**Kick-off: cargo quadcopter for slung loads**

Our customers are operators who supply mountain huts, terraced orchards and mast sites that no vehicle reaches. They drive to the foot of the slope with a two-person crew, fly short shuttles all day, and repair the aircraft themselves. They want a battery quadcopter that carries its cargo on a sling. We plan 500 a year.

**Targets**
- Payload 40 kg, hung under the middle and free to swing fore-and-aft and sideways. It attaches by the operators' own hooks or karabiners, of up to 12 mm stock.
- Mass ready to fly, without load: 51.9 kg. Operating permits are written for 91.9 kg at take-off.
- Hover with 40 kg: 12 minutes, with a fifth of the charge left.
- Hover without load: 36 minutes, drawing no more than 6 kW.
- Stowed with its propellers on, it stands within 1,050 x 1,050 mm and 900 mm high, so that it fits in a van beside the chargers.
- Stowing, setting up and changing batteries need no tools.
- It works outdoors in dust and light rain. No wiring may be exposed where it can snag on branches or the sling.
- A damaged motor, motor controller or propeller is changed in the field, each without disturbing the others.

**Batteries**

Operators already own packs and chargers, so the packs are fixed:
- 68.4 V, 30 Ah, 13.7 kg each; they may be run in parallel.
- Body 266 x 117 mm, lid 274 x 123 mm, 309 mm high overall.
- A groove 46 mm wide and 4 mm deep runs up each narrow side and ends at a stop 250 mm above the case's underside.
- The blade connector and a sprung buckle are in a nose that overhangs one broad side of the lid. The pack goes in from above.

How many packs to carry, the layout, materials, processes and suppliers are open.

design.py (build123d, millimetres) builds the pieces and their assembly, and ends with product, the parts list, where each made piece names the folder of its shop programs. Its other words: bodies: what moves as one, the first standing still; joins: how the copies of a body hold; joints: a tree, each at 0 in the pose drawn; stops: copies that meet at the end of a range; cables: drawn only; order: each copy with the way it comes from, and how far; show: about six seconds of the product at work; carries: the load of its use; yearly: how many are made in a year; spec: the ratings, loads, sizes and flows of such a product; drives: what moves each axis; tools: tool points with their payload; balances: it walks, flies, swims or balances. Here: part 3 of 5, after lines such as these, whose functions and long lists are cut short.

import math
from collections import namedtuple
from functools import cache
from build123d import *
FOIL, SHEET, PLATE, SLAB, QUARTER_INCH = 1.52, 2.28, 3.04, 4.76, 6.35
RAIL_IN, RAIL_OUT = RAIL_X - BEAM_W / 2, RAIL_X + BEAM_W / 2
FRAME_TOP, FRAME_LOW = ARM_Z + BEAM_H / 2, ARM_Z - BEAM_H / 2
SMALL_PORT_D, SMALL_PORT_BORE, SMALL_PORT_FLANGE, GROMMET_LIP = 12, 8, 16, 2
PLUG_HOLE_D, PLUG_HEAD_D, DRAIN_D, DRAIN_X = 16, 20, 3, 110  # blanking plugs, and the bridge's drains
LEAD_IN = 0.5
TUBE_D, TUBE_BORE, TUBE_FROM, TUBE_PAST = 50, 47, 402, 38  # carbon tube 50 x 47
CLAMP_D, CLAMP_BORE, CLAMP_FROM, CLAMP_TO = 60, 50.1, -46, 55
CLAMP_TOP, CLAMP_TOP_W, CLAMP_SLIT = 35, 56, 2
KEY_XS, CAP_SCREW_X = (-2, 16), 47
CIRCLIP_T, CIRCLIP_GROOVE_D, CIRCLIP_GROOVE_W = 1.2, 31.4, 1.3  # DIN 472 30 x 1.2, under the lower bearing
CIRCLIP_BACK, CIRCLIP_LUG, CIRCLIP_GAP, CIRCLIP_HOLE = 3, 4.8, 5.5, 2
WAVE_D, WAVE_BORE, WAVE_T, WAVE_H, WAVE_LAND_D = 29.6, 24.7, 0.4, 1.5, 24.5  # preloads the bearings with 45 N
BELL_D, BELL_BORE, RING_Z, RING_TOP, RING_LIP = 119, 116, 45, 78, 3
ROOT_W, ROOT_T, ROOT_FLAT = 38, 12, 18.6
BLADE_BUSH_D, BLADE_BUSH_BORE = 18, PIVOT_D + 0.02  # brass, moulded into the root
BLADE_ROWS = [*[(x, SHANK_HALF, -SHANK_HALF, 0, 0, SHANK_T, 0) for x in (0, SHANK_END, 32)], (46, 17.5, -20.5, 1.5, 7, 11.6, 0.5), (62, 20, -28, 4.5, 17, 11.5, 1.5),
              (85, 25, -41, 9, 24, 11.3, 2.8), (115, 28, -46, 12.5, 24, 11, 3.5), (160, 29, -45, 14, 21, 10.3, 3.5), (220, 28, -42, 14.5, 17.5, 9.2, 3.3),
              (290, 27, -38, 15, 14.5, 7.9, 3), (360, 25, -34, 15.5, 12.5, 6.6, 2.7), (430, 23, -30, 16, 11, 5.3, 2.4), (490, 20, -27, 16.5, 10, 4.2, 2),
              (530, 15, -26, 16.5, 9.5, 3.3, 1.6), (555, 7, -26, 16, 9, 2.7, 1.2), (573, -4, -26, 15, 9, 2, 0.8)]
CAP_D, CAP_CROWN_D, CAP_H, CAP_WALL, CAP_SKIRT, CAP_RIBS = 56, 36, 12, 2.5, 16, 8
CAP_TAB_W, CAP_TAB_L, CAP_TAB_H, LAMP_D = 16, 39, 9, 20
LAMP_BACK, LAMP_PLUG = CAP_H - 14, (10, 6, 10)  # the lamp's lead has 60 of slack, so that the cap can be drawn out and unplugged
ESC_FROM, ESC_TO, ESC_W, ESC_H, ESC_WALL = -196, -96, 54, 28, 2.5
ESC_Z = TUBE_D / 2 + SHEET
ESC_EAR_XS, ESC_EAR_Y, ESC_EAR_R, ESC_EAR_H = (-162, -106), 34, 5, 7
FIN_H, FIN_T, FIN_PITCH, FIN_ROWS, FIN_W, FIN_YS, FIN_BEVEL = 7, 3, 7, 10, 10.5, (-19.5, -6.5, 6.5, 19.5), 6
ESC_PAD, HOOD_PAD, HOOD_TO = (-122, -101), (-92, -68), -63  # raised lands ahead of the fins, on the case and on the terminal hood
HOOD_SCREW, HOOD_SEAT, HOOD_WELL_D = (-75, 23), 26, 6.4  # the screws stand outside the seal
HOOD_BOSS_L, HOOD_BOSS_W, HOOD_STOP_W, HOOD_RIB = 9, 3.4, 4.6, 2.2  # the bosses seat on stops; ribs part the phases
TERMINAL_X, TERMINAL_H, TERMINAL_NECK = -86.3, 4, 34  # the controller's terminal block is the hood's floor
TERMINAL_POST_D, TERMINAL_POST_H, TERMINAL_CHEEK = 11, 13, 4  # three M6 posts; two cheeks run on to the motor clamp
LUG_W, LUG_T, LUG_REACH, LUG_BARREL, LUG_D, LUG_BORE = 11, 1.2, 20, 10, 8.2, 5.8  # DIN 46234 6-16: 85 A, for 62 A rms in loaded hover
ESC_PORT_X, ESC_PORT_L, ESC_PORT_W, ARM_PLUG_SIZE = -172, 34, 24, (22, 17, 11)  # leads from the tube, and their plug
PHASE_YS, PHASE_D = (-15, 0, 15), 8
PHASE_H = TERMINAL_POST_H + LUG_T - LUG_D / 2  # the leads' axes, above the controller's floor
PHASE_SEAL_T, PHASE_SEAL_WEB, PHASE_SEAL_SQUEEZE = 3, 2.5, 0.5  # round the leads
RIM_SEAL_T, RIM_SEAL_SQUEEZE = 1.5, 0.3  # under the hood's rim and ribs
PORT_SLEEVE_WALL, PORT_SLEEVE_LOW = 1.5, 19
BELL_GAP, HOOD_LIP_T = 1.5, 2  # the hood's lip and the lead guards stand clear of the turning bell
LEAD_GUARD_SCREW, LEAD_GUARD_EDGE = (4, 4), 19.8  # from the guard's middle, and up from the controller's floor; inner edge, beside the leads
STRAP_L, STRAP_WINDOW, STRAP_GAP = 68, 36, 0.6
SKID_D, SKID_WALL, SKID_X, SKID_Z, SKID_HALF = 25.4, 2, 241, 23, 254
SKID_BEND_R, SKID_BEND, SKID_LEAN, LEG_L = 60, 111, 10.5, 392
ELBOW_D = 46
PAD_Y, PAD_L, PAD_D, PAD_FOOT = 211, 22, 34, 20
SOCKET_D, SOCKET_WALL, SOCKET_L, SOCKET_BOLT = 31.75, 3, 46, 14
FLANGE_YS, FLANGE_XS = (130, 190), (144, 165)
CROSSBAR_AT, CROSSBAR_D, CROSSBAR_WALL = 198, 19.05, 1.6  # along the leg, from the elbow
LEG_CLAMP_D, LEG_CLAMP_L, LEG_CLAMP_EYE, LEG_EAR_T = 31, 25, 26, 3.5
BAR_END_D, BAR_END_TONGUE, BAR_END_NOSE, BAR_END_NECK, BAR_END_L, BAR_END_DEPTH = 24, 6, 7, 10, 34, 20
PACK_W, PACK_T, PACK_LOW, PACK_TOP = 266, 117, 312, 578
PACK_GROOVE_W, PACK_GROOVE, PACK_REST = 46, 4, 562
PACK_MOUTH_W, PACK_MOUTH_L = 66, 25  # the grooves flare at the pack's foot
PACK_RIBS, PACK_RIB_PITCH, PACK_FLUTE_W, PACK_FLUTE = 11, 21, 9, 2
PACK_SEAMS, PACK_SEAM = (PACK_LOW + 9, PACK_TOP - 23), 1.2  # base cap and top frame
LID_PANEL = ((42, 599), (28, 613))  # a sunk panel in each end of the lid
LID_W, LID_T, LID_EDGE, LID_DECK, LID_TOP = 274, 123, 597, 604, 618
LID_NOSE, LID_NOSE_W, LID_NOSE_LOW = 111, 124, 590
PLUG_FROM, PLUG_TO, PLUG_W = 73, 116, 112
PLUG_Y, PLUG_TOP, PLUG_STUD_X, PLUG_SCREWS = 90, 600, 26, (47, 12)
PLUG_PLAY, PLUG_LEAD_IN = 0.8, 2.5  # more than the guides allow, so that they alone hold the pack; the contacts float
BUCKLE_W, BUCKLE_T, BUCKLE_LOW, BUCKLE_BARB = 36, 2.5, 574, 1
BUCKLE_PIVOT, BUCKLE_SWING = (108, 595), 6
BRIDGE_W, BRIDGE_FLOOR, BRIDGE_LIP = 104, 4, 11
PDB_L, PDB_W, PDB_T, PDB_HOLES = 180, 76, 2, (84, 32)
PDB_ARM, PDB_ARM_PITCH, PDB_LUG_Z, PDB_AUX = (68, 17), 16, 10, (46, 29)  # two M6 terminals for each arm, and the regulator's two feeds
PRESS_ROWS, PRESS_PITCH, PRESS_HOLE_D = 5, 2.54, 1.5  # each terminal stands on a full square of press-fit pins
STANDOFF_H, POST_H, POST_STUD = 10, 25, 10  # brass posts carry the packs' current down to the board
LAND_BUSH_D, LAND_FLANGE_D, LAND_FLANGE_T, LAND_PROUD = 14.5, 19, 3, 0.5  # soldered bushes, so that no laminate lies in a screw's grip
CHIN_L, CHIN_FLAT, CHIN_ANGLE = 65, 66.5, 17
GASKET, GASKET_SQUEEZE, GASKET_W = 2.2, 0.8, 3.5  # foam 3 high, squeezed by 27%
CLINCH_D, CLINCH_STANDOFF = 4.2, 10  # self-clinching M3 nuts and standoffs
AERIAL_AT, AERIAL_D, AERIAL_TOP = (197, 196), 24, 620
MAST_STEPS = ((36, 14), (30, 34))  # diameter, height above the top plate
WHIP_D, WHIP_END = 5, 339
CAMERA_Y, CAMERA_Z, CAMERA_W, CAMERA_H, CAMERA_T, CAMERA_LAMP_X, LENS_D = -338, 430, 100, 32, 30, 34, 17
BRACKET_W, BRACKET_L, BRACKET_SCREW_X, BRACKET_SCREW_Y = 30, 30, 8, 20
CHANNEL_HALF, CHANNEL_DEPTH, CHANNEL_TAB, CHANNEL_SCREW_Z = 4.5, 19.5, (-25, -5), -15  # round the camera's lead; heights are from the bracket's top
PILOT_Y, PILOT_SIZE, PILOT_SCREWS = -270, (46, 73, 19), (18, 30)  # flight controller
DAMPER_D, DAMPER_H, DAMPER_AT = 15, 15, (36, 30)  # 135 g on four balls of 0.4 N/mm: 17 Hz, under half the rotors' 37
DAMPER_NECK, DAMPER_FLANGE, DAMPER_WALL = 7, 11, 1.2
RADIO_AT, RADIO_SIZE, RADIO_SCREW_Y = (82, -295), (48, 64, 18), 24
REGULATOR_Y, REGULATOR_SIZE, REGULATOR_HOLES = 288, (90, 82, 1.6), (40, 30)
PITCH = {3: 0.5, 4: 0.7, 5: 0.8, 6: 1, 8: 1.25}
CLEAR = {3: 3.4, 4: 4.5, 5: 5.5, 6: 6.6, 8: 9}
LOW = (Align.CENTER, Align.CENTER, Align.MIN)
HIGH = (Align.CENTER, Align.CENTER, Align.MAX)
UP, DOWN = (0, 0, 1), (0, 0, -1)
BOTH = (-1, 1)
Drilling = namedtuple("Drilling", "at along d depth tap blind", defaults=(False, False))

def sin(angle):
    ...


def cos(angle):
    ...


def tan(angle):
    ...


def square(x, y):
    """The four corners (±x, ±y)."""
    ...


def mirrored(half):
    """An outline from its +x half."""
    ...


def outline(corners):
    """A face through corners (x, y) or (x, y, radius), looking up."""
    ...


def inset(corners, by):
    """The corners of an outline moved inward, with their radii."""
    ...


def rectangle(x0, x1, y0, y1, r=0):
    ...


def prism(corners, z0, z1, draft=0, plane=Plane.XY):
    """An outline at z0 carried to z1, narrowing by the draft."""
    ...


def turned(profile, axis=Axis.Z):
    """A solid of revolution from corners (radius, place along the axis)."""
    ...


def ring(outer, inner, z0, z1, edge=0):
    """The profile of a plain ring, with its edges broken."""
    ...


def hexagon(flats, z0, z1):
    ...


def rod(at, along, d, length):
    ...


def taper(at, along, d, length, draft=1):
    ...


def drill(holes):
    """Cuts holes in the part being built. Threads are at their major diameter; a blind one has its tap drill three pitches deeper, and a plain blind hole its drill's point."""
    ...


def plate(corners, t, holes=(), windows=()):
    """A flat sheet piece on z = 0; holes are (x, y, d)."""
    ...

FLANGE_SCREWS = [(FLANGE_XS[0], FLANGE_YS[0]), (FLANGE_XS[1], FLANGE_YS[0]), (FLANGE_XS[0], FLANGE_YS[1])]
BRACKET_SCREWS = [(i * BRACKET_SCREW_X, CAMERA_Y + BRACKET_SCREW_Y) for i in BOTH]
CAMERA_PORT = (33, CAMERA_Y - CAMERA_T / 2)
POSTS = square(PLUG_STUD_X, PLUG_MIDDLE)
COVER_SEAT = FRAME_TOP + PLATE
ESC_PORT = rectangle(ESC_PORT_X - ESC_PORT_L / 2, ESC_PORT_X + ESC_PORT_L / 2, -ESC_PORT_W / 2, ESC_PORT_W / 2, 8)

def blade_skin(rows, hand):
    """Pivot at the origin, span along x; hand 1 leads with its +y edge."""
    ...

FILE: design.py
# Blades are bought as pairs matched to 20 g mm, moulded in one shot in carbon-filled nylon. A pair lifts 230 N at 2,200 rpm with 11.8 N m, and 390 N at 3,000 rpm with 20 N m.
# There a blade pulls 4.9 kN. Its shank bears 39 MPa and its eye 61 at most (27 and 33 in hover), where the damp material breaks at 160 and endures 65.
# Warm and damp it flutters at about 3,750 rpm, and the motor cannot drive it past 3,290.
def blade(hand):
    with BuildPart() as part:
        add(blade_skin(BLADE_ROWS, hand))
        add([taper((0, 0, 0), (0, 0, j), ROOT_W, ROOT_T / 2) & prism(rectangle(-ROOT_FLAT, ROOT_W, -ROOT_W, ROOT_W), 0, j * ROOT_T, 0.55) for j in BOTH])
        Cylinder(BLADE_BUSH_D / 2, ROOT_T, mode=Mode.SUBTRACT)
    return part.part


def make_anticlockwise_blade():
    return blade(1)


def make_clockwise_blade():
    return blade(-1)


def make_blade_bush():
    with BuildPart() as part:
        add(turned(ring(BLADE_BUSH_D, BLADE_BUSH_BORE, -ROOT_T / 2, ROOT_T / 2)))
        chamfer(part.edges().filter_by(GeomType.CIRCLE).group_by(SortBy.RADIUS)[0], LEAD_IN)
    return part.part


# The end cap is drawn along z, with its flange on z = 0 and its tab toward -y.
CAP_SKIRT_D = TUBE_D - 0.1
CAP_HOLES = [Drilling((i * CAP_SKIRT_D / 2, 0, CAP_SCREW_X - CLAMP_TO), (-i, 0, 0), 4.1, CAP_WALL + 2) for i in BOTH]
CAP_TAB = rectangle(-CAP_TAB_W / 2, CAP_TAB_W / 2, -CAP_TAB_L, -CAP_CROWN_D / 2 + 1, 2)

def cap_room():
    return [taper((0, 0, 0), UP, CAP_CROWN_D - 2 * CAP_WALL, CAP_H - CAP_WALL, 3),
            prism(rectangle(CAP_WALL - CAP_TAB_W / 2, CAP_TAB_W / 2 - CAP_WALL, CAP_WALL - CAP_TAB_L, -CAP_SKIRT_D / 2 - 1, 1), 0, CAP_TAB_H - CAP_WALL, 2),
            prism(rectangle(CAP_WALL - CAP_TAB_W / 2, CAP_TAB_W / 2 - CAP_WALL, CAP_WALL - CAP_SKIRT_D / 2 + 0.5, -10, 1), 0, CAP_TAB_H - CAP_WALL, 2)]


def make_end_cap(drilled=True):
    with BuildPart() as part:
        add([taper((0, 0, 0), UP, CAP_D, CAP_WALL, 3), taper((0, 0, 0), UP, CAP_CROWN_D, CAP_H, 3), taper((0, 0, 0), DOWN, CAP_SKIRT_D, CAP_SKIRT, 0.6), prism(CAP_TAB, 0, CAP_TAB_H, 2)])
        rib = prism(rectangle(CAP_CROWN_D / 2 - 2, CAP_D / 2 - 2, -1.3, 1.3), 1, CAP_H - 2, 2) & taper((0, 0, 0), UP, CAP_D + 6, CAP_H, 40)
        with PolarLocations(0, CAP_RIBS, 180 / CAP_RIBS):
            add(rib)
        add([taper((0, 0, -CAP_SKIRT), UP, CAP_SKIRT_D - 2 * CAP_WALL, CAP_SKIRT, 0.6), *cap_room(), taper((0, 0, CAP_H), DOWN, LAMP_D + 0.2, CAP_WALL + 1)], mode=Mode.SUBTRACT)
        if drilled:
            drill(CAP_HOLES)
    return part.part


def make_position_lamp():
    with BuildPart() as part:
        add(turned([(0, CAP_H - 14), (LAMP_D / 2, CAP_H - 14), (LAMP_D / 2, CAP_H), (LAMP_D / 2 + 2, CAP_H), (LAMP_D / 2 + 1.5, CAP_H + 1.5), (LAMP_D / 2 - 2, CAP_H + 1.5), (LAMP_D / 2 - 3, CAP_H + 0.5), (0, CAP_H + 0.5)]))
    return part.part


def make_lamp_plug():
    """On the lamp's back, so that end cap and motor come off without the controller."""
    wide, thick, high = LAMP_PLUG
    with BuildPart() as part:
        add(prism(rectangle(-wide / 2, wide / 2, -thick / 2, thick / 2, 1), LAMP_BACK - high, LAMP_BACK))
    return part.part


ESC_PLAN = rectangle(ESC_FROM, ESC_TO, -ESC_W / 2, ESC_W / 2, 4)
ESC_EARS = [(x, j * ESC_EAR_Y) for x in ESC_EAR_XS for j in BOTH]
ESC_TAPS = [Drilling((x, y, 0), UP, 3, ESC_EAR_H + 1.5, True) for x, y in ESC_EARS]
HOOD_PLAN = rectangle(ESC_TO + 0.2, HOOD_TO, -ESC_W / 2, ESC_W / 2, 2)
HOOD_SCREWS, HOOD_LOW = [(HOOD_SCREW[0], j * HOOD_SCREW[1]) for j in BOTH], TERMINAL_H + RIM_SEAL_T - RIM_SEAL_SQUEEZE
HOOD_RIB_YS = [(a + b) / 2 for a, b in zip(PHASE_YS, PHASE_YS[1:])]
PHASE_SEAL_X, POD_JOINT = HOOD_TO - PHASE_SEAL_T, CLAMP_FROM - 1
PHASE_NOTCH_HALF, PHASE_NOTCH_TOP, PHASE_NOTCH_DRAFT = PHASE_YS[-1] + PHASE_D / 2 + PHASE_SEAL_WEB + 1, PHASE_H + PHASE_D / 2 + PHASE_SEAL_WEB, 10


def under_bevel(wall=0):
    """What lies under the sloping edges of fins and lands."""
    edge = FIN_YS[-1] + FIN_W / 2
    side = mirrored([(ESC_W, -10), (ESC_W, ESC_H + 0.5), (edge, ESC_H + 0.5), (edge - FIN_BEVEL, ESC_H + FIN_H + 0.1)])
    return prism(inset(side, wall), ESC_FROM - 10, 0, plane=Plane.YZ)


def land(span, wall=0):
    plan = rectangle(*span, 2 - ESC_W / 2, ESC_W / 2 - 2, 2)
    return prism(inset(plan, wall), ESC_H - wall, ESC_H + FIN_H - 1 - wall, 8) & under_bevel(wall)


def esc_rooms():
    """The room for the board, the hollow under the land, and the notch that lets the terminal block out, which the potting fills."""
    notch = prism(rectangle(ESC_TO - 6, ESC_TO + 6, -TERMINAL_NECK / 2 - 0.75, TERMINAL_NECK / 2 + 0.75), 0, TERMINAL_H + 0.3, 4)
    return [prism(inset(ESC_PLAN, ESC_WALL), 0, ESC_H - ESC_WALL, 2), land(ESC_PAD, ESC_WALL), notch]


def screw_plan(screw, length, inward, r):
    """Plan of a boss, stop or well that reaches from past the hood's side to inward of a screw."""
    x, y = screw
    inner, outer = (math.copysign(edge, y) for edge in (abs(y) - inward, ESC_W))
    return [(x - length / 2, outer), (x - length / 2, inner, r), (x + length / 2, inner, r), (x + length / 2, outer)]


def hood_stops(play=0):
    return [screw_plan(screw, HOOD_STOP_W + 2 * play, HOOD_STOP_W / 2 + play, HOOD_STOP_W / 2) for screw in HOOD_SCREWS]


def phase_notch(squeeze=0):
    """Across y and z: the hood's notch, or with squeeze the rubber that is wedged in it."""
    top = PHASE_NOTCH_TOP + squeeze
    return mirrored([(PHASE_NOTCH_HALF + squeeze, HOOD_LOW), (PHASE_NOTCH_HALF + squeeze - (top - HOOD_LOW) * tan(PHASE_NOTCH_DRAFT), top, 3)])


def hood_rooms():
    """A cell for each phase, between the ribs and the screws' bosses, and the notch for the leads."""
    top, run = ESC_H + FIN_H, (ESC_TO, HOOD_TO)
    bosses = [prism(screw_plan(screw, HOOD_BOSS_L, HOOD_BOSS_W, 2.5), HOOD_LOW, top, -0.6) for screw in HOOD_SCREWS]
    wells = [prism(screw_plan(screw, HOOD_WELL_D + 4, HOOD_WELL_D / 2 + 2, HOOD_WELL_D / 2 + 1.5), HOOD_SEAT - ESC_WALL, top, -0.6) for screw in HOOD_SCREWS]
    ribs = [prism(rectangle(*run, y - HOOD_RIB / 2, y + HOOD_RIB / 2), top, HOOD_LOW, 0.55) for y in HOOD_RIB_YS]
    room = prism(inset(HOOD_PLAN, ESC_WALL), HOOD_LOW, ESC_H - ESC_WALL, 2) + land(HOOD_PAD, ESC_WALL)
    notch = prism(phase_notch(), PHASE_SEAL_X - 1, HOOD_TO + 3, plane=Plane.YZ) & prism(rectangle(PHASE_SEAL_X - 0.5, HOOD_TO + 3, -ESC_W, ESC_W), HOOD_LOW, top, 1)
    return [*(room - bosses - wells - ribs).solids(), notch]


def hood_lip():
    """Covers the motor's leads from above, as far as the bell's edge."""
    low, half = PHASE_NOTCH_TOP + 0.6, PHASE_YS[-1] + PHASE_D / 2 + 1
    shelf = prism(rectangle(HOOD_TO - 1.5, HOOD_TO + 5, -half, half), low, low + HOOD_LIP_T, 1)
    return shelf - taper((0, 0, low + HOOD_LIP_T + 1), DOWN, BELL_D + 1.1 + 2 * BELL_GAP, HOOD_LIP_T + 2)


def make_terminal_hood():
    """Shuts on the terminal block, on one unbroken seal, and comes off upward so that the motor's three leads can be undone."""
    with BuildPart() as part:
        add([prism(HOOD_PLAN, HOOD_LOW, ESC_H, 2), land(HOOD_PAD), hood_lip()])
        add(hood_rooms(), mode=Mode.SUBTRACT)
        add([prism(screw_plan(screw, HOOD_WELL_D, HOOD_WELL_D / 2, HOOD_WELL_D / 2 - 0.2), HOOD_SEAT, ESC_H + FIN_H, -1) for screw in HOOD_SCREWS], mode=Mode.SUBTRACT)
        add([taper((x, y, HOOD_SEAT), DOWN, CLEAR[3] + 0.3, HOOD_SEAT - HOOD_LOW, 0.55) for x, y in HOOD_SCREWS], mode=Mode.SUBTRACT)
    return part.part


def phase_seal_holes(length=PHASE_SEAL_T):
    return [rod((PHASE_SEAL_X, y, PHASE_H), (1, 0, 0), PHASE_D, length) for y in PHASE_YS]


def make_phase_seal():
    """A frame under the hood's rim, ribs and bosses, with a wall that fills the notch and grips the three leads."""
    with BuildPart() as part:
        with BuildSketch(Plane.XY.offset(TERMINAL_H)):
            add(outline(HOOD_PLAN))
            add(outline(rectangle(HOOD_PLAN[0][0] + ESC_WALL, PHASE_SEAL_X, ESC_WALL - ESC_W / 2, ESC_W / 2 - ESC_WALL, 0.5)), mode=Mode.SUBTRACT)
            add([outline(rectangle(ESC_TO + 1, PHASE_SEAL_X, y - HOOD_RIB / 2, y + HOOD_RIB / 2)) for y in HOOD_RIB_YS])
            add([outline(screw_plan(screw, HOOD_BOSS_L, HOOD_BOSS_W + 0.5, 2.5)) for screw in HOOD_SCREWS])
            add(outline(HOOD_PLAN), mode=Mode.INTERSECT)
            add([outline(stop) for stop in hood_stops(0.1)], mode=Mode.SUBTRACT)
        extrude(amount=RIM_SEAL_T)
        add(prism(phase_notch(PHASE_SEAL_SQUEEZE), PHASE_SEAL_X, HOOD_TO, plane=Plane.YZ))
        add(phase_seal_holes(), mode=Mode.SUBTRACT)
    return part.part


def make_port_sleeve():
    """Lines the hole in the carbon tube, and closes the gap between tube and floor. Its flange lies on z = 0."""
    with BuildPart() as part:
        add([prism(inset(ESC_PORT, -0.2), 0, PORT_SLEEVE_LOW - ESC_Z, 1), prism(inset(ESC_PORT, -2), 0, PORT_SLEEVE_WALL, 1)])
        add([prism(inset(ESC_PORT, PORT_SLEEVE_WALL), 0, z, -1) for z in (PORT_SLEEVE_WALL, PORT_SLEEVE_LOW - ESC_Z)], mode=Mode.SUBTRACT)
    return part.part


def make_controller_case(drilled=True):
    """Die-cast and finned; its rim lies on z = 0."""
    with BuildPart() as part:
        add(prism(ESC_PLAN, 0, ESC_H, 2))
        for x, y in ESC_EARS:
            edge = math.copysign(ESC_EAR_R, y)
            add(prism([(x - ESC_EAR_R, y - 2 * edge), (x - ESC_EAR_R, y + edge, 4), (x + ESC_EAR_R, y + edge, 4), (x + ESC_EAR_R, y - 2 * edge)], 0, ESC_EAR_H, 2))
        fin = prism(rectangle(-FIN_T / 2, FIN_T / 2, -FIN_W / 2, FIN_W / 2), ESC_H, ESC_H + FIN_H, 4)
        row = [(Pos(ESC_FROM + 6, y) * fin) & under_bevel() for y in FIN_YS]
        with Locations(*[(k * FIN_PITCH, 0) for k in range(FIN_ROWS)]):
            add(row)
        add(land(ESC_PAD))
        add(esc_rooms(), mode=Mode.SUBTRACT)
        if drilled:
            drill(ESC_TAPS)
    return part.part


ESC_FLOOR = [p for j in BOTH for p in [(ESC_FROM, j * ESC_W / 2, 4), *[(x + i * ESC_EAR_R, j * y, r) for x in ESC_EAR_XS for i, y, r in
             ((-1, ESC_W / 2, 1), (-1, ESC_EAR_Y + ESC_EAR_R, 4), (1, ESC_EAR_Y + ESC_EAR_R, 4), (1, ESC_W / 2, 1))], (POD_JOINT, j * ESC_W / 2, 2)][::-j]]
ESC_FLOOR_HOLES = [(x, y, CLEAR[3]) for x, y in ESC_EARS]


def make_controller_floor():
    return plate(ESC_FLOOR, SHEET, ESC_FLOOR_HOLES, [ESC_PORT])


ESC_BOARD_Z, ARM_PLUG_Z = 18, 2
PHASE_TAPS = [Drilling((TERMINAL_X, y, TERMINAL_POST_H), DOWN, 6, TERMINAL_POST_H - 1.5, True) for y in PHASE_YS]
HOOD_TAPS = [Drilling((x, y, HOOD_LOW), DOWN, 3, HOOD_LOW, True) for x, y in HOOD_SCREWS]
LEAD_GUARD_X, LEAD_GUARD_L = (HOOD_TO + 0.5 + POD_JOINT) / 2, POD_JOINT - HOOD_TO - 0.5
LEAD_GUARD_TAPS = [Drilling((LEAD_GUARD_X + i * LEAD_GUARD_SCREW[0], j * ESC_W / 2, LEAD_GUARD_SCREW[1]), (0, -j, 0), 3, TERMINAL_CHEEK, True) for i, j in square(1, 1)]


def make_lead_guard():
    """A bent angle, screwed to a cheek of the terminal block. It covers the motor's leads from the side, under the bell's edge."""
    edge, top = ESC_W / 2, RING_Z - BELL_GAP - ESC_Z
    with BuildPart() as part:
        with BuildSketch(Plane.YZ):
            add(outline([(edge, 0.5), (edge, top - SHEET, SHEET), (LEAD_GUARD_EDGE, top - SHEET), (LEAD_GUARD_EDGE, top), (edge + SHEET, top, 2 * SHEET), (edge + SHEET, 0.5)]))
        extrude(amount=LEAD_GUARD_L / 2, both=True)
        drill([Drilling((i * LEAD_GUARD_SCREW[0], edge + SHEET, LEAD_GUARD_SCREW[1]), (0, -1, 0), CLEAR[3], SHEET + 1) for i in BOTH])
    return part.part


def arm_plug_plan(grow=0):
    """One corner is cut off, so that it goes in one way only."""
    (length, wide, _), x = ARM_PLUG_SIZE, ESC_PORT_X
    return inset([(x - length / 2, -wide / 2, 1), (x + length / 2, -wide / 2, 1), (x + length / 2, wide / 2, 1), (x - length / 2 + 4, wide / 2), (x - length / 2, wide / 2 - 4)], -grow)


def make_speed_controller():
    """Board with its transistors on a thermal pad above; below it capacitors, the socket for the arm's plug, and the block of phase terminals."""
    block = rectangle(HOOD_PLAN[0][0], POD_JOINT, -ESC_W / 2, ESC_W / 2, 2)
    with BuildPart() as part:
        add(prism(inset(ESC_PLAN, 5), ESC_BOARD_Z, ESC_BOARD_Z + 2))
        with Locations(*[(ESC_FROM + 16 + 10 * k, y, ESC_BOARD_Z + 2) for k in range(6) for y in (-11, 11)]):
            Box(8, 13, 3, align=LOW)
        add(prism(rectangle(ESC_FROM + 10, ESC_FROM + 72, -19, 19), ESC_BOARD_Z + 5, ESC_H - ESC_WALL))
        add([rod((ESC_FROM + 48, y, ESC_BOARD_Z - 7.5), (1, 0, 0), 16, 36) for y in (-10, 10)])
        add(prism(rectangle(ESC_TO - 56, ESC_TO - 42, -4, 4), ESC_BOARD_Z + 2, ESC_BOARD_Z + 3.5))
        add(prism(arm_plug_plan(1.5), ESC_BOARD_Z - 9, ESC_BOARD_Z))
        add(prism(arm_plug_plan(), ARM_PLUG_Z, ARM_PLUG_Z + ARM_PLUG_SIZE[2]), mode=Mode.SUBTRACT)
        add([prism(rectangle(ESC_TO - 11, end, -TERMINAL_NECK / 2, TERMINAL_NECK / 2), 0, high) for end, high in ((ESC_TO - 5, ESC_BOARD_Z), (ESC_TO + 1, TERMINAL_H))])
        add([prism(block, 0, TERMINAL_H), *[rod((TERMINAL_X, y, 0), UP, TERMINAL_POST_D, TERMINAL_POST_H) for y in PHASE_YS]])
        cheeks = [rectangle(HOOD_TO + 0.5, POD_JOINT, j * (ESC_W / 2 - TERMINAL_CHEEK), j * ESC_W) for j in BOTH]
        add([prism(plan, 0, high) & prism(block, 0, high) for plans, high in ((hood_stops(), HOOD_LOW), (cheeks, CLAMP_TOP - ESC_Z)) for plan in plans])
        add(prism(rectangle(HOOD_TO + 0.5, POD_JOINT, TERMINAL_CHEEK - ESC_W / 2, ESC_W / 2 - TERMINAL_CHEEK), 0, TERMINAL_H), mode=Mode.SUBTRACT)
        drill(PHASE_TAPS + HOOD_TAPS + LEAD_GUARD_TAPS)
    return part.part


def make_arm_plug():
    with BuildPart() as part:
        add(prism(arm_plug_plan(), ARM_PLUG_Z, ARM_PLUG_Z + ARM_PLUG_SIZE[2]))
    return part.part


def make_phase_lug():
    """Drawn about its hole, with its barrel along x and hanging below its palm."""
    with BuildPart() as part:
        with BuildSketch():
            Circle(LUG_W / 2)
            Rectangle(LUG_REACH - LUG_BARREL + 1, LUG_D - 1, align=(Align.MIN, Align.CENTER))
            Circle(3.25, mode=Mode.SUBTRACT)
        extrude(amount=LUG_T)
        with BuildSketch(Plane.YZ.offset(LUG_REACH)):
            with Locations((0, LUG_T - LUG_D / 2 + 0.01)):
                Circle(LUG_D / 2)
                Circle(LUG_BORE / 2, mode=Mode.SUBTRACT)
        extrude(amount=-LUG_BARREL)
    return part.part


STRAP_X, STRAP_TOP = sum(ESC_EAR_XS) / 2, TUBE_D / 2 - STRAP_GAP
STRAP_EDGE = ESC_EAR_Y + ESC_EAR_R
STRAP_HOLES = [Drilling((x, y, STRAP_TOP), DOWN, CLEAR[3], FOIL + 1) for x, y in ESC_EARS]


def make_controller_strap():
    r = TUBE_D / 2
    half = [(r, -r, r), (r, STRAP_TOP, 2 * FOIL), (STRAP_EDGE, STRAP_TOP), (STRAP_EDGE, STRAP_TOP - FOIL), (r + FOIL, STRAP_TOP - FOIL, FOIL), (r + FOIL, -r - FOIL, r + FOIL)]
    with BuildPart() as part:
        with BuildSketch(Plane.YZ.offset(STRAP_X)):
            add(outline(mirrored(half)))
        extrude(amount=STRAP_L / 2, both=True)
        add(prism(rectangle(STRAP_X - STRAP_WINDOW / 2, STRAP_X + STRAP_WINDOW / 2, -50, STRAP_WINDOW / 2 - 2, STRAP_WINDOW / 2 - 2), -40, 40, plane=Plane.XZ), mode=Mode.SUBTRACT)
        drill(STRAP_HOLES)
    return part.part


# ---------------------------------------------------------------- landing gear; a skid is drawn in its own plane, x along it and z up

ELBOW_TOP = Vector(SKID_HALF + SKID_BEND_R * sin(SKID_BEND), 0, SKID_BEND_R * (1 - cos(SKID_BEND)))
LEG_WAY = Vector(cos(SKID_BEND), 0, sin(SKID_BEND))
LEFT_SKID = Pos(SKID_X, 0, SKID_Z) * Rot(0, -SKID_LEAN, 0) * Rot(0, 0, 90)


def on_leg(along, end=1):
    """A place on a leg: z up the leg, x toward the other skid."""
    point, up, inward = ELBOW_TOP + LEG_WAY * along, Vector(end * LEG_WAY.X, 0, LEG_WAY.Z), Vector(0, cos(SKID_LEAN), sin(SKID_LEAN))
    return Location(Plane(origin=(end * point.X, 0, point.Z), x_dir=inward - up * inward.dot(up), z_dir=up))


def skid_holes():
    across = [Plane(on_leg(along, end)) for along in (CROSSBAR_AT, LEG_L - SOCKET_BOLT) for end in BOTH]
    return [Drilling(p.origin + p.y_dir * (SKID_D / 2), -p.y_dir, CLEAR[4], SKID_D + 1) for p in across]


def skid_bar(outer, inner=0):
    with BuildPart() as part:
        with BuildLine(Plane.XZ) as path:
            Line((-SKID_HALF, 0), (SKID_HALF, 0))
            for end in BOTH:
                JernArc((end * SKID_HALF, 0), (end, 0), SKID_BEND_R, end * SKID_BEND)
                PolarLine((end * ELBOW_TOP.X, ELBOW_TOP.Z), LEG_L, 90 + end * (SKID_BEND - 90))
        with BuildSketch(Plane(on_leg(LEG_L, -1))):
            Circle(outer / 2)
            if inner:
                Circle(inner / 2, mode=Mode.SUBTRACT)
        sweep(path=path.wire())
    return part.part


def make_skid():
    with BuildPart() as part:
        add(skid_bar(SKID_D, SKID_D - 2 * SKID_WALL))
        drill(skid_holes())
    return part.part


def make_elbow_sleeve():
    """Bent about the y axis, from straight below it."""
    with BuildPart() as part:
        with BuildSketch(Plane.YZ):
            with Locations((0, -SKID_BEND_R)):
                Circle(ELBOW_D / 2)
                Circle(SKID_D / 2, mode=Mode.SUBTRACT)
        revolve(axis=Axis((0, 0, 0), (0, -1, 0)), revolution_arc=SKID_BEND)
    return part.part


def make_skid_pad():
    """A slit rubber ring with a foot, along z."""
    with BuildPart() as part:
        with BuildSketch():
            Circle(PAD_D / 2)
            add(outline(rectangle(-6, 6, -PAD_FOOT, 0, 2)))
            Circle(SKID_D / 2 + 0.02, mode=Mode.SUBTRACT)
            Rectangle(2, PAD_D + 10, align=(Align.CENTER, Align.MAX), mode=Mode.SUBTRACT)
        extrude(amount=PAD_L / 2, both=True)
    return part.part


FLANGE_Z = FRAME_LOW - QUARTER_INCH
LEG_UP = Plane(LEFT_SKID * on_leg(0)).z_dir
SOCKET_MITRE = LEG_UP.get_angle(Vector(UP))
SOCKET_TOP = (FLANGE_Z - (LEFT_SKID * on_leg(0)).position.Z) / LEG_UP.Z  # along the leg, where it meets the flange


def socket_holes(end):
    """The socket is drawn with its mitre falling toward +x."""
    leg = LEFT_SKID * on_leg(SOCKET_TOP, end)
    way = Plane(socket_place(end)).to_local_coords(leg.position + Plane(leg).y_dir)
    return [Drilling(way * (SOCKET_D / 2) + Vector(0, 0, LEG_L - SOCKET_BOLT - SOCKET_TOP), -way, CLEAR[4], SOCKET_D + 1)]


def socket_place(end):
    leg = Plane(LEFT_SKID * on_leg(SOCKET_TOP, end))
    return Location(Plane(origin=leg.origin, z_dir=leg.z_dir, x_dir=Vector(UP) - leg.z_dir * leg.z_dir.Z))


def leg_socket(end):
    with BuildPart() as part:
        add(turned(ring(SOCKET_D, SOCKET_D - 2 * SOCKET_WALL, -SOCKET_L, 20)))
        split(bisect_by=Plane(origin=(0, 0, 0), z_dir=(sin(SOCKET_MITRE), 0, cos(SOCKET_MITRE))), keep=Keep.BOTTOM)
        drill(socket_holes(end))
    return part.part


def make_leg_socket_a():
    return leg_socket(1)


def make_leg_socket_b():
    return leg_socket(-1)


FLANGE_OUTLINE = [(RAIL_IN, FLANGE_YS[0] - 7, 4), (RAIL_OUT, FLANGE_YS[0] - 7, 4), (RAIL_OUT + 4, 160, 10), (RAIL_OUT, FLANGE_YS[1] + 7, 8), (RAIL_IN, FLANGE_YS[1] + 7, 4)]
FLANGE_HOLES = [(x, y, CLEAR[4]) for x, y in FLANGE_SCREWS]


def make_leg_flange():
    return plate(FLANGE_OUTLINE, QUARTER_INCH, FLANGE_HOLES)


LEG_FORK_GAP = BAR_END_TONGUE + 0.4
LEG_EAR_Y = LEG_FORK_GAP / 2 + LEG_EAR_T
LEG_CLAMP_HOLES = [Drilling((x, y, 0), (0, -1, 0), CLEAR[4], 2 * y + 1) for x, y in ((0, LEG_CLAMP_D / 2), (LEG_CLAMP_EYE, LEG_EAR_Y))]


def leg_clamp_section():
    with BuildSketch() as sketch:
        Circle(LEG_CLAMP_D / 2)
        add(outline(rectangle(0, LEG_CLAMP_EYE + 7, -LEG_EAR_Y, LEG_EAR_Y, 1)))
        Circle(SKID_D / 2 + 0.1, mode=Mode.SUBTRACT)
    return sketch.face()


def make_leg_clamp():
    with BuildPart() as part:
        extrude(leg_clamp_section(), LEG_CLAMP_L / 2, both=True)
        Box(2 * LEG_CLAMP_EYE, LEG_FORK_GAP, LEG_CLAMP_L, align=(Align.MIN, Align.CENTER, Align.CENTER), mode=Mode.SUBTRACT)
        drill(LEG_CLAMP_HOLES)
    return part.part


# The crossbar end is drawn along x, with its eye at the origin.
BAR_END_OUTSIDE = [(5, -BAR_END_NOSE), (8, 3 - BAR_END_NOSE), (8, BAR_END_NECK - 4), (BAR_END_D / 2, BAR_END_NECK + 3), (BAR_END_D / 2, BAR_END_L - LEAD_IN), (BAR_END_D / 2 - LEAD_IN, BAR_END_L)]
BAR_END_BORE = CROSSBAR_D + 0.15
BAR_PIN_X = BAR_END_L - BAR_END_DEPTH / 2 + 2
BAR_END_HOLES = [Drilling((0, BAR_END_TONGUE / 2, 0), (0, -1, 0), CLEAR[4], BAR_END_TONGUE + 1), Drilling((BAR_PIN_X, BAR_END_D / 2, 0), (0, -1, 0), 3, BAR_END_D + 1)]
BAR_EYE = (LEFT_SKID * on_leg(CROSSBAR_AT) * Pos(LEG_CLAMP_EYE, 0)).position
CROSSBAR_HALF = BAR_EYE.X - BAR_END_L + BAR_END_DEPTH - 0.5
CROSSBAR_HOLES = [Drilling((i * (BAR_EYE.X - BAR_PIN_X), CROSSBAR_D / 2, 0), (0, -1, 0), 3, CROSSBAR_D + 1) for i in BOTH]


def make_crossbar_end():
    with BuildPart() as part:
        add(turned([(0, -BAR_END_NOSE), *BAR_END_OUTSIDE, (0, BAR_END_L)], Axis.X))
        add(rod((BAR_END_L, 0, 0), (-1, 0, 0), BAR_END_BORE, BAR_END_DEPTH), mode=Mode.SUBTRACT)
        add([prism(rectangle(-20, BAR_END_NECK, j * BAR_END_TONGUE / 2, j * 20), -20, 20) for j in BOTH], mode=Mode.SUBTRACT)
        drill(BAR_END_HOLES)
    return part.part


def make_crossbar():
    with BuildPart() as part:
        add(turned(ring(CROSSBAR_D, CROSSBAR_D - 2 * CROSSBAR_WALL, -CROSSBAR_HALF, CROSSBAR_HALF), Axis.X))
        drill(CROSSBAR_HOLES)
    return part.part


# ---------------------------------------------------------------- batteries; z is the height above the floor


def make_battery_case():
    plan = rectangle(-PACK_W / 2, PACK_W / 2, -PACK_T / 2, PACK_T / 2, 3)
    with BuildPart() as part:
        add(prism(plan, PACK_LOW, PACK_TOP))
        add([prism(inset(plan, -1), z, z + PACK_SEAM) - prism(inset(plan, PACK_SEAM), z, z + PACK_SEAM) for z in PACK_SEAMS], mode=Mode.SUBTRACT)
        for i in BOTH:
            groove = mirrored([(PACK_MOUTH_W / 2, PACK_LOW), (PACK_GROOVE_W / 2, PACK_LOW + PACK_MOUTH_L), (PACK_GROOVE_W / 2, PACK_REST)])
            add(prism(groove, i * (PACK_W / 2 - PACK_GROOVE), i * PACK_W / 2, plane=Plane.YZ), mode=Mode.SUBTRACT)
            add(prism(rectangle(-PACK_GROOVE_W / 2, PACK_GROOVE_W / 2, PACK_REST, PACK_TOP), i * PACK_W / 2, i * LID_W / 2, plane=Plane.YZ))
            flute = mirrored([(PACK_FLUTE_W / 2, 0), (1, -i * PACK_FLUTE)])
            with Locations((0, i * PACK_T / 2)), GridLocations(PACK_RIB_PITCH, 0, PACK_RIBS + 1, 1):
                add(prism(flute, PACK_SEAMS[0] + 4, PACK_SEAMS[1] - 2), mode=Mode.SUBTRACT)
            drill([Drilling((j * (PACK_W / 2 - 7), i * PACK_T / 2, z), (0, -i, 0), 5, 1.5) for j in BOTH for z in range(PACK_LOW + 50, PACK_TOP, 66)])
        with Locations(*[(x, PACK_T / 2, PACK_TOP - 13) for x in (-72, -26, 26, 72)]):
            Box(34, 4, 14, mode=Mode.SUBTRACT)
        with Locations(*[(x, y, PACK_LOW) for x, y in square(PACK_W / 2 - 16, PACK_T / 2 - 20)]):
            Box(24, 18, 3, align=HIGH)
    return part.part


def plug_plan(grow=0):
    return rectangle(-40 - grow, 40 + grow, PLUG_Y - 10 - grow, PLUG_Y + 10 + grow, 9 + grow)


def make_battery_lid():
    """Its strap lies flat in its trough, and arches when it is lifted."""
    plan = rectangle(-LID_W / 2, LID_W / 2, -LID_T / 2, LID_T / 2, 8)
    nose = mirrored([(LID_NOSE_W / 2, 30), (LID_NOSE_W / 2, LID_NOSE - 20, 6), (LID_NOSE_W / 2 - 20, LID_NOSE - 1, 6)])
    with BuildPart() as part:
        add([prism(inset(plan, 2), PACK_TOP, PACK_TOP + 6), prism(plan, PACK_TOP + 6, LID_EDGE), prism(inset(plan, 1), LID_EDGE, LID_TOP, 18)])
        add(prism(mirrored(LID_PANEL), -LID_W, LID_W, plane=Plane.YZ) - prism(inset(plan, 3), LID_EDGE, LID_TOP, 18), mode=Mode.SUBTRACT)
        add(prism(mirrored([(72, LID_DECK + 2, 20), (106, LID_TOP + 1), (106, LID_TOP + 9)]), -80, 80, plane=Plane.XZ), mode=Mode.SUBTRACT)
        add([prism(nose, LID_NOSE_LOW, LID_EDGE + 2), prism(inset(nose, 1), LID_EDGE + 2, LID_DECK + 1, 25), prism(rectangle(-42, 42, 72, LID_NOSE - 4, 5), LID_DECK, LID_DECK + 7, 25)])
        add(prism(rectangle(-118, 118, -15, 15), LID_DECK - 1, LID_TOP + 1), mode=Mode.SUBTRACT)
        handle = mirrored([(117, LID_DECK - 2), (117, LID_TOP - 1, 2), (86, LID_TOP - 1, 6), (74, LID_TOP - 4, 6), (1, LID_TOP - 4)])
        add(prism(handle, -12, 12, plane=Plane.XZ))
        add(prism(rectangle(-70, 70, LID_DECK - 1, LID_DECK + 6, 3), -13, 13, plane=Plane.XZ), mode=Mode.SUBTRACT)
        add(prism(rectangle(-45, 45, -46, -26, 4), LID_DECK + 1, LID_TOP), mode=Mode.SUBTRACT)
        add([rod((-34, -36, LID_DECK + 1), UP, 12, 1.5), *[prism(rectangle(x, x + 8, -38, -34, 1), LID_DECK + 1, LID_DECK + 2) for x in range(-18, 40, 12)]])
        drill([Drilling((x, y, LID_TOP), DOWN, 8, LID_TOP - LID_DECK + 2) for x, y in square(LID_W / 2 - 13, LID_T / 2 - 13)])
        add([prism(rectangle(i * 86, i * 116, -14, 14), LID_DECK, LID_TOP - 0.5) for i in BOTH])
        add([prism(rectangle(i * 26, i * 27, 72, LID_NOSE - 4), LID_DECK + 2, LID_TOP) for i in BOTH], mode=Mode.SUBTRACT)
        add([prism(plug_plan(PLUG_PLAY), LID_NOSE_LOW, PLUG_TOP + 0.5), prism(plug_plan(PLUG_PLAY + PLUG_LEAD_IN / 2), LID_NOSE_LOW, LID_NOSE_LOW + PLUG_LEAD_IN, 30)], mode=Mode.SUBTRACT)
        add(buckle_knuckle(0.1), mode=Mode.SUBTRACT)
    return part.part


def buckle_knuckle(play=0):
    y, z = BUCKLE_PIVOT
    half = BUCKLE_W / 2 + play
    return rod((-half, y, z), (1, 0, 0), 4 + play, 2 * half) + prism(rectangle(y, LID_NOSE + 1, z - 1 - 3 * play, z + 1 + 3 * play), -half, half, plane=Plane.YZ)


def make_battery_buckle():
    """Hinged and sprung in the pack's nose: its barb hooks under the socket's catch, and a thumb on its top rocks it clear."""
    back, front, barb = LID_NOSE + 0.6, LID_NOSE + 0.6 + BUCKLE_T, LID_NOSE + 0.4 - BUCKLE_BARB
    with BuildPart() as part:
        add(prism([(back, BUCKLE_LOW + 4), (barb, BUCKLE_LOW + 4), (barb, BUCKLE_LOW + 3), (back + 0.4, BUCKLE_LOW), (front, BUCKLE_LOW), (front, LID_DECK + 8), (back, LID_DECK + 8)],
                  -BUCKLE_W / 2, BUCKLE_W / 2, plane=Plane.YZ))
        add(buckle_knuckle())
    return part.part


DECK_TOP = FRAME_TOP + SHEET
PLUG_CENTRE = (PLUG_FROM + PLUG_TO) / 2
PDB_TOP = FRAME_LOW + BRIDGE_FLOOR + STANDOFF_H + PDB_T
PLUG_STUD_Z, PLUG_LEAD_Z = PDB_TOP + LAND_FLANGE_T + POST_H, DECK_TOP - 10
TERMINAL_TAPS = [Drilling((i * PLUG_STUD_X, PLUG_CENTRE, PLUG_STUD_Z), UP, 6, POST_STUD + 2, True) for i in BOTH]
PLUG_TAPS = [Drilling((x, PLUG_CENTRE + y, DECK_TOP), UP, 3, 8, True) for x, y in square(*PLUG_SCREWS)]


SOCKET_PLAN = rectangle(-PLUG_W / 2, PLUG_W / 2, PLUG_FROM, PLUG_TO, 6)


def socket_seal(low):
    with BuildPart() as part:
        add(prism(inset(SOCKET_PLAN, 1), low, DECK_TOP + GASKET))
        add(prism(inset(SOCKET_PLAN, 1 + GASKET_W), low, DECK_TOP + GASKET), mode=Mode.SUBTRACT)
    return part.part


def make_socket_gasket():
    return socket_seal(DECK_TOP - GASKET_SQUEEZE)


def make_battery_socket():
    with BuildPart() as part:
        add([prism(SOCKET_PLAN, DECK_TOP, PACK_REST + 6), prism(rectangle(4 - PLUG_W / 2, PLUG_W / 2 - 4, PLUG_FROM + 2, PLUG_TO - 1, 8), PACK_REST + 6, LID_NOSE_LOW - 0.5),
             prism(plug_plan(), LID_NOSE_LOW - 0.5, PLUG_TOP - PLUG_LEAD_IN), prism(plug_plan(), PLUG_TOP - PLUG_LEAD_IN, PLUG_TOP, 40)])
        add(socket_seal(DECK_TOP), mode=Mode.SUBTRACT)
        with Locations(*[(i * x, PLUG_Y, PLUG_TOP) for i in BOTH for x in range(10, 35, 6)], *[(x, PLUG_Y, PLUG_TOP) for x in (-3, 3)]):
            Box(2, 13, 8, align=HIGH, mode=Mode.SUBTRACT)
        catch = [(LID_NOSE + 0.4, LID_NOSE_LOW), (LID_NOSE + 0.4, BUCKLE_LOW + 4.2), (LID_NOSE - 2, BUCKLE_LOW + 4.2), (LID_NOSE - 2, BUCKLE_LOW - 2), (PLUG_TO + 1, BUCKLE_LOW - 2), (PLUG_TO + 1, LID_NOSE_LOW)]
        add(prism(catch, -BUCKLE_W / 2 - 1, BUCKLE_W / 2 + 1, plane=Plane.YZ), mode=Mode.SUBTRACT)
        add([rod((x, PLUG_CENTRE, DECK_TOP), DOWN, d, DECK_TOP - low) for x, d, low in ((-PLUG_STUD_X, 13, PLUG_STUD_Z), (0, 8, PLUG_LEAD_Z), (PLUG_STUD_X, 13, PLUG_STUD_Z))])
        drill(PLUG_TAPS + TERMINAL_TAPS)
    return part.part


# ---------------------------------------------------------------- boards, aerials, camera

PDB_OUTLINE = rectangle(-PDB_L / 2, PDB_L / 2, -PDB_W / 2, PDB_W / 2, 3)
REGULATOR_OUTLINE = rectangle(-REGULATOR_SIZE[0] / 2, REGULATOR_SIZE[0] / 2, -REGULATOR_SIZE[1] / 2, REGULATOR_SIZE[1] / 2, 3)


PDB_TERMINALS = [(i * PDB_ARM[0], j * (PDB_ARM[1] + side * PDB_ARM_PITCH / 2)) for i, j in square(1, 1) for side in (1, -1)]  # plus, minus for each arm
PRESS_PINS = [tuple(PRESS_PITCH * (step - PRESS_ROWS // 2) for step in divmod(k, PRESS_ROWS)) for k in range(PRESS_ROWS**2)]


def make_distribution_board():
    pins = [(x + u, y + v, PRESS_HOLE_D) for x, y in PDB_TERMINALS for u, v in PRESS_PINS]
    return plate(PDB_OUTLINE, PDB_T, [*[(x, y, 3.2) for x, y in square(*PDB_HOLES)], *[(x, y, LAND_BUSH_D + 0.1) for x, y in POSTS], *pins])


LAND_PROFILE = [(LAND_BUSH_D / 2, -LAND_PROUD), (LAND_BUSH_D / 2, PDB_T), (LAND_FLANGE_D / 2, PDB_T), (LAND_FLANGE_D / 2, PDB_T + LAND_FLANGE_T)]


def make_terminal_bush():
    with BuildPart() as part:
        add(turned([(CLEAR[6] / 2, -LAND_PROUD), *LAND_PROFILE, (CLEAR[6] / 2, PDB_T + LAND_FLANGE_T)]))
    return part.part


def make_regulator_board():
    return plate(REGULATOR_OUTLINE, REGULATOR_SIZE[2], [(x, y, 3.2) for x, y in square(*REGULATOR_HOLES)])


PILOT_PLATE = rectangle(-DAMPER_AT[0] - 9, DAMPER_AT[0] + 9, -DAMPER_AT[1] - 9, DAMPER_AT[1] + 9, 8)
PILOT_PLATE_HOLES = [*[(x, y, DAMPER_NECK) for x, y in square(*DAMPER_AT)], *[(x, y, CLEAR[3]) for x, y in square(*PILOT_SCREWS)]]

PILOT_TAPS = [Drilling((x, y, 0), UP, 3, 6, True) for x, y in square(*PILOT_SCREWS)]
RADIO_TAPS = [Drilling((0, j * RADIO_SCREW_Y, 0), UP, 3, 6, True) for j in BOTH]


def make_controller_plate():
    return plate(PILOT_PLATE, SHEET, PILOT_PLATE_HOLES)


def instrument(size, taps):
    """A cased unit with two rows of keyed sockets in its top."""
    w, length, h = size
    with BuildPart() as part:
        add(prism(rectangle(-w / 2, w / 2, -length / 2, length / 2, 4), 0, h))
        chamfer(part.edges().group_by(Axis.Z)[-1], 1.5)
        with Locations(*[(x, y, h) for x in (-12, 0, 12) for y in (-length / 2 + 10, length / 2 - 10)]):
            Box(9, 5, 0.6, align=HIGH, mode=Mode.SUBTRACT)
        drill(taps)
    return part.part


def make_flight_controller():
    return instrument(PILOT_SIZE, PILOT_TAPS)


def make_receiver():
    return instrument(RADIO_SIZE, RADIO_TAPS)


def make_damper():
    """A hollow ball between two necks, which button into the tray and the plate."""
    r, neck, flange, wall = DAMPER_D / 2, DAMPER_NECK / 2, DAMPER_FLANGE / 2, DAMPER_WALL
    end = [(flange - 1.5, -SHEET - GROMMET_LIP), (flange, -SHEET), (neck, -SHEET), (neck, 0), (flange, 0), (flange, wall)]
    with BuildPart() as part:
        add(turned([(0, end[0][1]), *end, (r + 0.5, DAMPER_H / 2, r), *[(x, DAMPER_H - z) for x, z in end[::-1]], (neck - wall, DAMPER_H - end[0][1]), (neck - wall, DAMPER_H - wall),
                    (flange - wall, DAMPER_H - wall), (r + 0.5 - wall, DAMPER_H / 2, r - wall), (flange - wall, wall), (0, wall)]))
    return part.part


MAST_TOP, MAST_STUD, MAST_PITCH = MAST_STEPS[1][1], 11, 1
MAST_OUTSIDE = [(5.3, -MAST_STUD), (6, 0.7 - MAST_STUD), (6, -2), (5.2, -2), (5.2, 0), (MAST_STEPS[0][0] / 2, 0), (MAST_STEPS[0][0] / 2, MAST_STEPS[0][1] - 2), (MAST_STEPS[1][0] / 2, MAST_STEPS[0][1]),
                (MAST_STEPS[1][0] / 2, MAST_TOP - 1), (MAST_STEPS[1][0] / 2 - 1, MAST_TOP)]
MAST_TAP = Drilling((0, 0, MAST_TOP), DOWN, 8, 12, True)
MAST_BAR_HOLE = Drilling((0, -MAST_STEPS[0][0] / 2, 5), (0, 1, 0), 5, 6)  # for a hook spanner


def make_aerial_mast():
    with BuildPart() as part:
        add(turned([(0, -MAST_STUD), *MAST_OUTSIDE, (0, MAST_TOP)]))
        drill([Drilling((0, 0, MAST_TOP), DOWN, 6.8, MAST_TOP + MAST_STUD)])
        drill([MAST_TAP, MAST_BAR_HOLE])
    return part.part


def make_satellite_aerial():
    with BuildPart() as part:
        add(turned([(0, -8), (4, -8), (4, 0), (AERIAL_D / 2, 0), (AERIAL_D / 2, AERIAL_TOP - COVER_SEAT - MAST_TOP, 1.5), (0, AERIAL_TOP - COVER_SEAT - MAST_TOP)]))
    return part.part


TRAY_LOW = FRAME_LOW - SHEET


def make_whip_aerial():
    with BuildPart() as part:
        add(turned([(0, 8), (3, 8), (3, 0), (5, 0), (5, -14), (3.5, -22), (WHIP_D / 2, WHIP_END - TRAY_LOW, 1.5), (0, WHIP_END - TRAY_LOW)]))
    return part.part


# The camera is drawn from the middle of its back, looking along -y.
CAMERA_TAPS = [Drilling((i * BRACKET_SCREW_X, 0, 4), (0, -1, 0), 3, 6, True) for i in BOTH]
LENSES = [(-CAMERA_LAMP_X, -CAMERA_T, 1), (0, -CAMERA_T - 7, -1), (CAMERA_LAMP_X, -CAMERA_T, 1)]


def make_camera():
    with BuildPart() as part:
        with BuildSketch(Plane.XZ):
            SlotOverall(CAMERA_W, CAMERA_H)
            add(outline(mirrored([(28, CAMERA_H / 2 - 1), (21, CAMERA_H / 2 + 5, 3)])))
        extrude(amount=CAMERA_T)
        chamfer(part.faces().sort_by(Axis.Y)[0].edges(), 1)
        add(rod((0, -CAMERA_T, -1), (0, -1, 0), LENS_D + 2, 7))
        drill([*CAMERA_TAPS, *[Drilling(p, (0, 1, 0), LENS_D, 2) for p in LENSES]])
    return part.part


def make_camera_lens():
    with BuildPart() as part:
        add(turned([(0, -2), (LENS_D / 2, -2), (LENS_D / 2, 0), (LENS_D / 4, 1.2, 8), (0, 1.2)]))
    return part.part


BRACKET_H = TRAY_LOW - CAMERA_Z + 6
BRACKET_TOP_HOLES = [Drilling((x, y - CAMERA_Y, 0), DOWN, CLEAR[3], SHEET + 1) for x, y in BRACKET_SCREWS]
BRACKET_LOW_HOLES = [Drilling((h.at[0], SHEET, CAMERA_Z + h.at[2] - TRAY_LOW), (0, -1, 0), CLEAR[3], SHEET + 1) for h in CAMERA_TAPS]


CHANNEL_HOLES = [Drilling((i * BRACKET_SCREW_X, -FOIL, CHANNEL_SCREW_Z), (0, 1, 0), CLEAR[3], FOIL + SHEET + 1) for i in BOTH]  # through channel and bracket


def make_lead_channel():
    """Bent sheet, drawn from the bracket's corner. It covers the camera's lead up to the tray, and is open behind so that the lead can be laid in."""
    left, right, front = CAMERA_PORT[0] - CHANNEL_HALF, CAMERA_PORT[0] + CHANNEL_HALF, -CHANNEL_DEPTH
    low, step, end = CAMERA_Z + CAMERA_H / 2 + 0.5 - TRAY_LOW, left - FOIL - 0.3, BRACKET_W / 2
    plan = [(-end, 0), (left, 0, 2 * FOIL), (left, front, FOIL), (right, front, FOIL), (right, 0), (right + FOIL, 0), (right + FOIL, front - FOIL, 2 * FOIL), (left - FOIL, front - FOIL, 2 * FOIL),
            (left - FOIL, -FOIL, FOIL), (-end, -FOIL)]
    face = [(2 - end, CHANNEL_TAB[0], 3), (step, CHANNEL_TAB[0]), (step, low), (right + 5, low), (right + 5, 8), (step, 8), (step, CHANNEL_TAB[1]), (2 - end, CHANNEL_TAB[1], 3)]
    side = [(1, low - 1), (1, -2.2), (front - 3, (4 - front) * tan(CHIN_ANGLE) - 2.2), (front - 3, low - 1)]  # its top follows the tray's chin
    with BuildPart() as part:
        add(prism(plan, low - 5, 10))
        add(prism(face, -1, CHANNEL_DEPTH + 4, plane=Plane.XZ), mode=Mode.INTERSECT)
        add(prism(side, -end - 5, right + 10, plane=Plane.YZ), mode=Mode.INTERSECT)
        drill(CHANNEL_HOLES)
    return part.part


def make_camera_bracket():
    with BuildPart() as part:
        with BuildSketch(Plane.YZ):
            add(outline([(0, -BRACKET_H), (0, 0, 2 * SHEET), (BRACKET_L, 0), (BRACKET_L, -SHEET), (SHEET, -SHEET, SHEET), (SHEET, -BRACKET_H)]))
        extrude(amount=BRACKET_W / 2, both=True)
        drill(BRACKET_TOP_HOLES + BRACKET_LOW_HOLES + CHANNEL_HOLES)
    return part.part


# ---------------------------------------------------------------- standard parts

KEYS = {3: 2, 4: 2.5, 5: 3, 6: 4}
CAP_HEADS = {3: (5.5, 2.5), 4: (7, 3), 5: (8.5, 4), 6: (10, 5), 8: (13, 6)}  # ISO 4762: head, key
NUTS = {3: (5.5, 2.4, 4), 4: (7, 3.2, 5), 5: (8, 4.7, 6.2), 6: (10, 5.2, 7), 8: (13, 6.8, 9.5)}  # ISO 10511: flats, body, height


def screw(head, d, length, key, top, depth):
    with BuildPart() as part:
        add(turned([(0, top), *head, (d / 2, 0.12 * d - length), (0.38 * d, -length), (0, -length)]))
        add(hexagon(key, top - depth, top), mode=Mode.SUBTRACT)
    return part.part


@cache
def make_button_screw(d, length):
    """ISO 7380"""
    return screw([(0.42 * d, 0.55 * d), (0.78 * d, 0.36 * d), (0.95 * d, 0.08 * d), (0.95 * d, 0), (d / 2, 0)], d, length, KEYS[d], 0.55 * d, 0.33 * d)


@cache
def make_cap_screw(d, length):
    """ISO 4762"""
    head, key = CAP_HEADS[d]
    return screw([(head / 2 - 0.1 * d, d), (head / 2, 0.9 * d), (head / 2, 0), (d / 2, 0)], d, length, key, d, 0.55 * d)


def make_countersunk_screw(d, length):
    """ISO 10642"""
    return screw([(1.12 * d, 0), (d / 2, -0.62 * d)], d, length, KEYS[d], 0, 0.44 * d)


def make_set_screw(d, length):
    """ISO 4026"""
    return screw([(d / 2, 0)], d, length, d / 2, 0, d / 2)


def make_tapping_screw(length):
    with BuildPart() as part:
        add(turned([(0, 2.9), (2.25, 2.9), (3.3, 1.7), (3.3, 0), (1.75, 0), (1.75, 2.8 - length), (0.35, -length), (0, -length)]))
        with Locations((0, 0, 2.9)):
            for turn in (0, 90):
                Box(3.6, 0.8, 1.7, rotation=(0, 0, turn), align=HIGH, mode=Mode.SUBTRACT)
    return part.part


@cache
def make_lock_nut(d):
    flats, body, height = NUTS[d]
    with BuildPart() as part:
        add([hexagon(flats, 0, body), taper((0, 0, body), UP, 0.94 * flats, height - body, 18)])
        drill([Drilling((0, 0, 0), UP, d, height)])
    return part.part


def make_thin_nut(d, flats, height):
    """ISO 4035"""
    with BuildPart() as part:
        add(hexagon(flats, 0, height))
        drill([Drilling((0, 0, 0), UP, d, height)])
    return part.part


STANDOFF_STUD = 4
STANDOFF_TAP, POST_TAP = Drilling((0, 0, STANDOFF_H), DOWN, 3, 6, True), Drilling((0, 0, POST_H), DOWN, 6, 12, True)


def make_standoff(flats, stud_length, tap):
    pitch = PITCH[tap.d]
    with BuildPart() as part:
        Cylinder(0.59 * flats, tap.at[2], align=LOW)
        chamfer(part.edges().filter_by(GeomType.CIRCLE), 0.08 * flats)
        add(Rot(0, 0, 30) * hexagon(flats, 0, tap.at[2]), mode=Mode.INTERSECT)
        add([rod((0, 0, 0), DOWN, tap.d - 1.3 * pitch, 1.5 * pitch), rod((0, 0, -1.5 * pitch), DOWN, tap.d, stud_length - 1.5 * pitch)])
        chamfer(part.edges().group_by(Axis.Z)[0], 0.6 * pitch)
        drill([tap])
    return part.part


def make_clinch_nut():
    with BuildPart() as part:
        add(turned([(1.5, -0.9), (CLINCH_D / 2, -0.9), (CLINCH_D / 2, 0), (3.15, 0), (3.15, 1.5), (1.5, 1.5)]))
    return part.part


def make_grommet(hole, bore, flange, panel):
    """As it sits in a panel whose face is z = 0."""
    with BuildPart() as part:
        add([turned(ring(flange, bore, z, z + GROMMET_LIP)) for z in (0, -panel - GROMMET_LIP)])
        chamfer(part.edges().filter_by(GeomType.CIRCLE).group_by(SortBy.RADIUS)[-1], 0.4 * GROMMET_LIP)
        add(turned(ring(hole, bore, -panel, 0)))
    return part.part


def make_blanking_plug(panel):
    r, low = PLUG_HOLE_D / 2, -panel - GROMMET_LIP
    with BuildPart() as part:
        add(turned([(0, 1.5), (PLUG_HEAD_D / 2, 1.5, 1), (PLUG_HEAD_D / 2, 0), (r, 0), (r, -panel), (r + 0.6, -panel - 0.4), (r - 0.5, low), (r - 2, low), (r - 2, 0), (0, 0)]))
    return part.part


def make_wave_washer():
    """At its working height."""
    wave = (WAVE_H - WAVE_T) / 2
    edges = [Edge.make_spline([(d / 2 * cos(a), d / 2 * sin(a), wave + wave * cos(3 * a)) for a in range(0, 360, 10)], periodic=True) for d in (WAVE_BORE, WAVE_D)]
    with BuildPart() as part:
        extrude(Face.make_surface_from_curves(*edges), WAVE_T, dir=UP)
    return part.part


def make_bearing_circlip():
    """DIN 472, as it sits in its groove; it thins toward its lugs."""
    outer, across = CIRCLIP_GROOVE_D / 2, CIRCLIP_GAP / 2 + CIRCLIP_HOLE
    reach = outer - CIRCLIP_LUG + CIRCLIP_HOLE
    turn = math.degrees(math.asin(across / reach))
    with BuildPart() as part:
        with BuildSketch():
            Circle(outer + CIRCLIP_BACK)
            with Locations((0, -0.2 * CIRCLIP_BACK)):
                Circle(outer - 0.8 * CIRCLIP_BACK, mode=Mode.SUBTRACT)
            with Locations(*[Rot(0, 0, i * turn) * Pos(-i * CIRCLIP_GAP / 4, -outer) for i in BOTH]):
                Rectangle(2 * CIRCLIP_HOLE + CIRCLIP_GAP / 2, 2 * CIRCLIP_LUG)
            Circle(outer, mode=Mode.INTERSECT)
            Rectangle(CIRCLIP_GAP, 2 * outer, align=(Align.CENTER, Align.MAX), mode=Mode.SUBTRACT)
            with Locations(*[(i * across, -reach * cos(turn)) for i in BOTH]):
                Circle(CIRCLIP_HOLE / 2, mode=Mode.SUBTRACT)
        extrude(amount=CIRCLIP_T)
    return part.part


def make_o_ring(bore, cord):
    with BuildPart() as part:
        Torus((bore + cord) / 2, cord / 2)
    return part.part
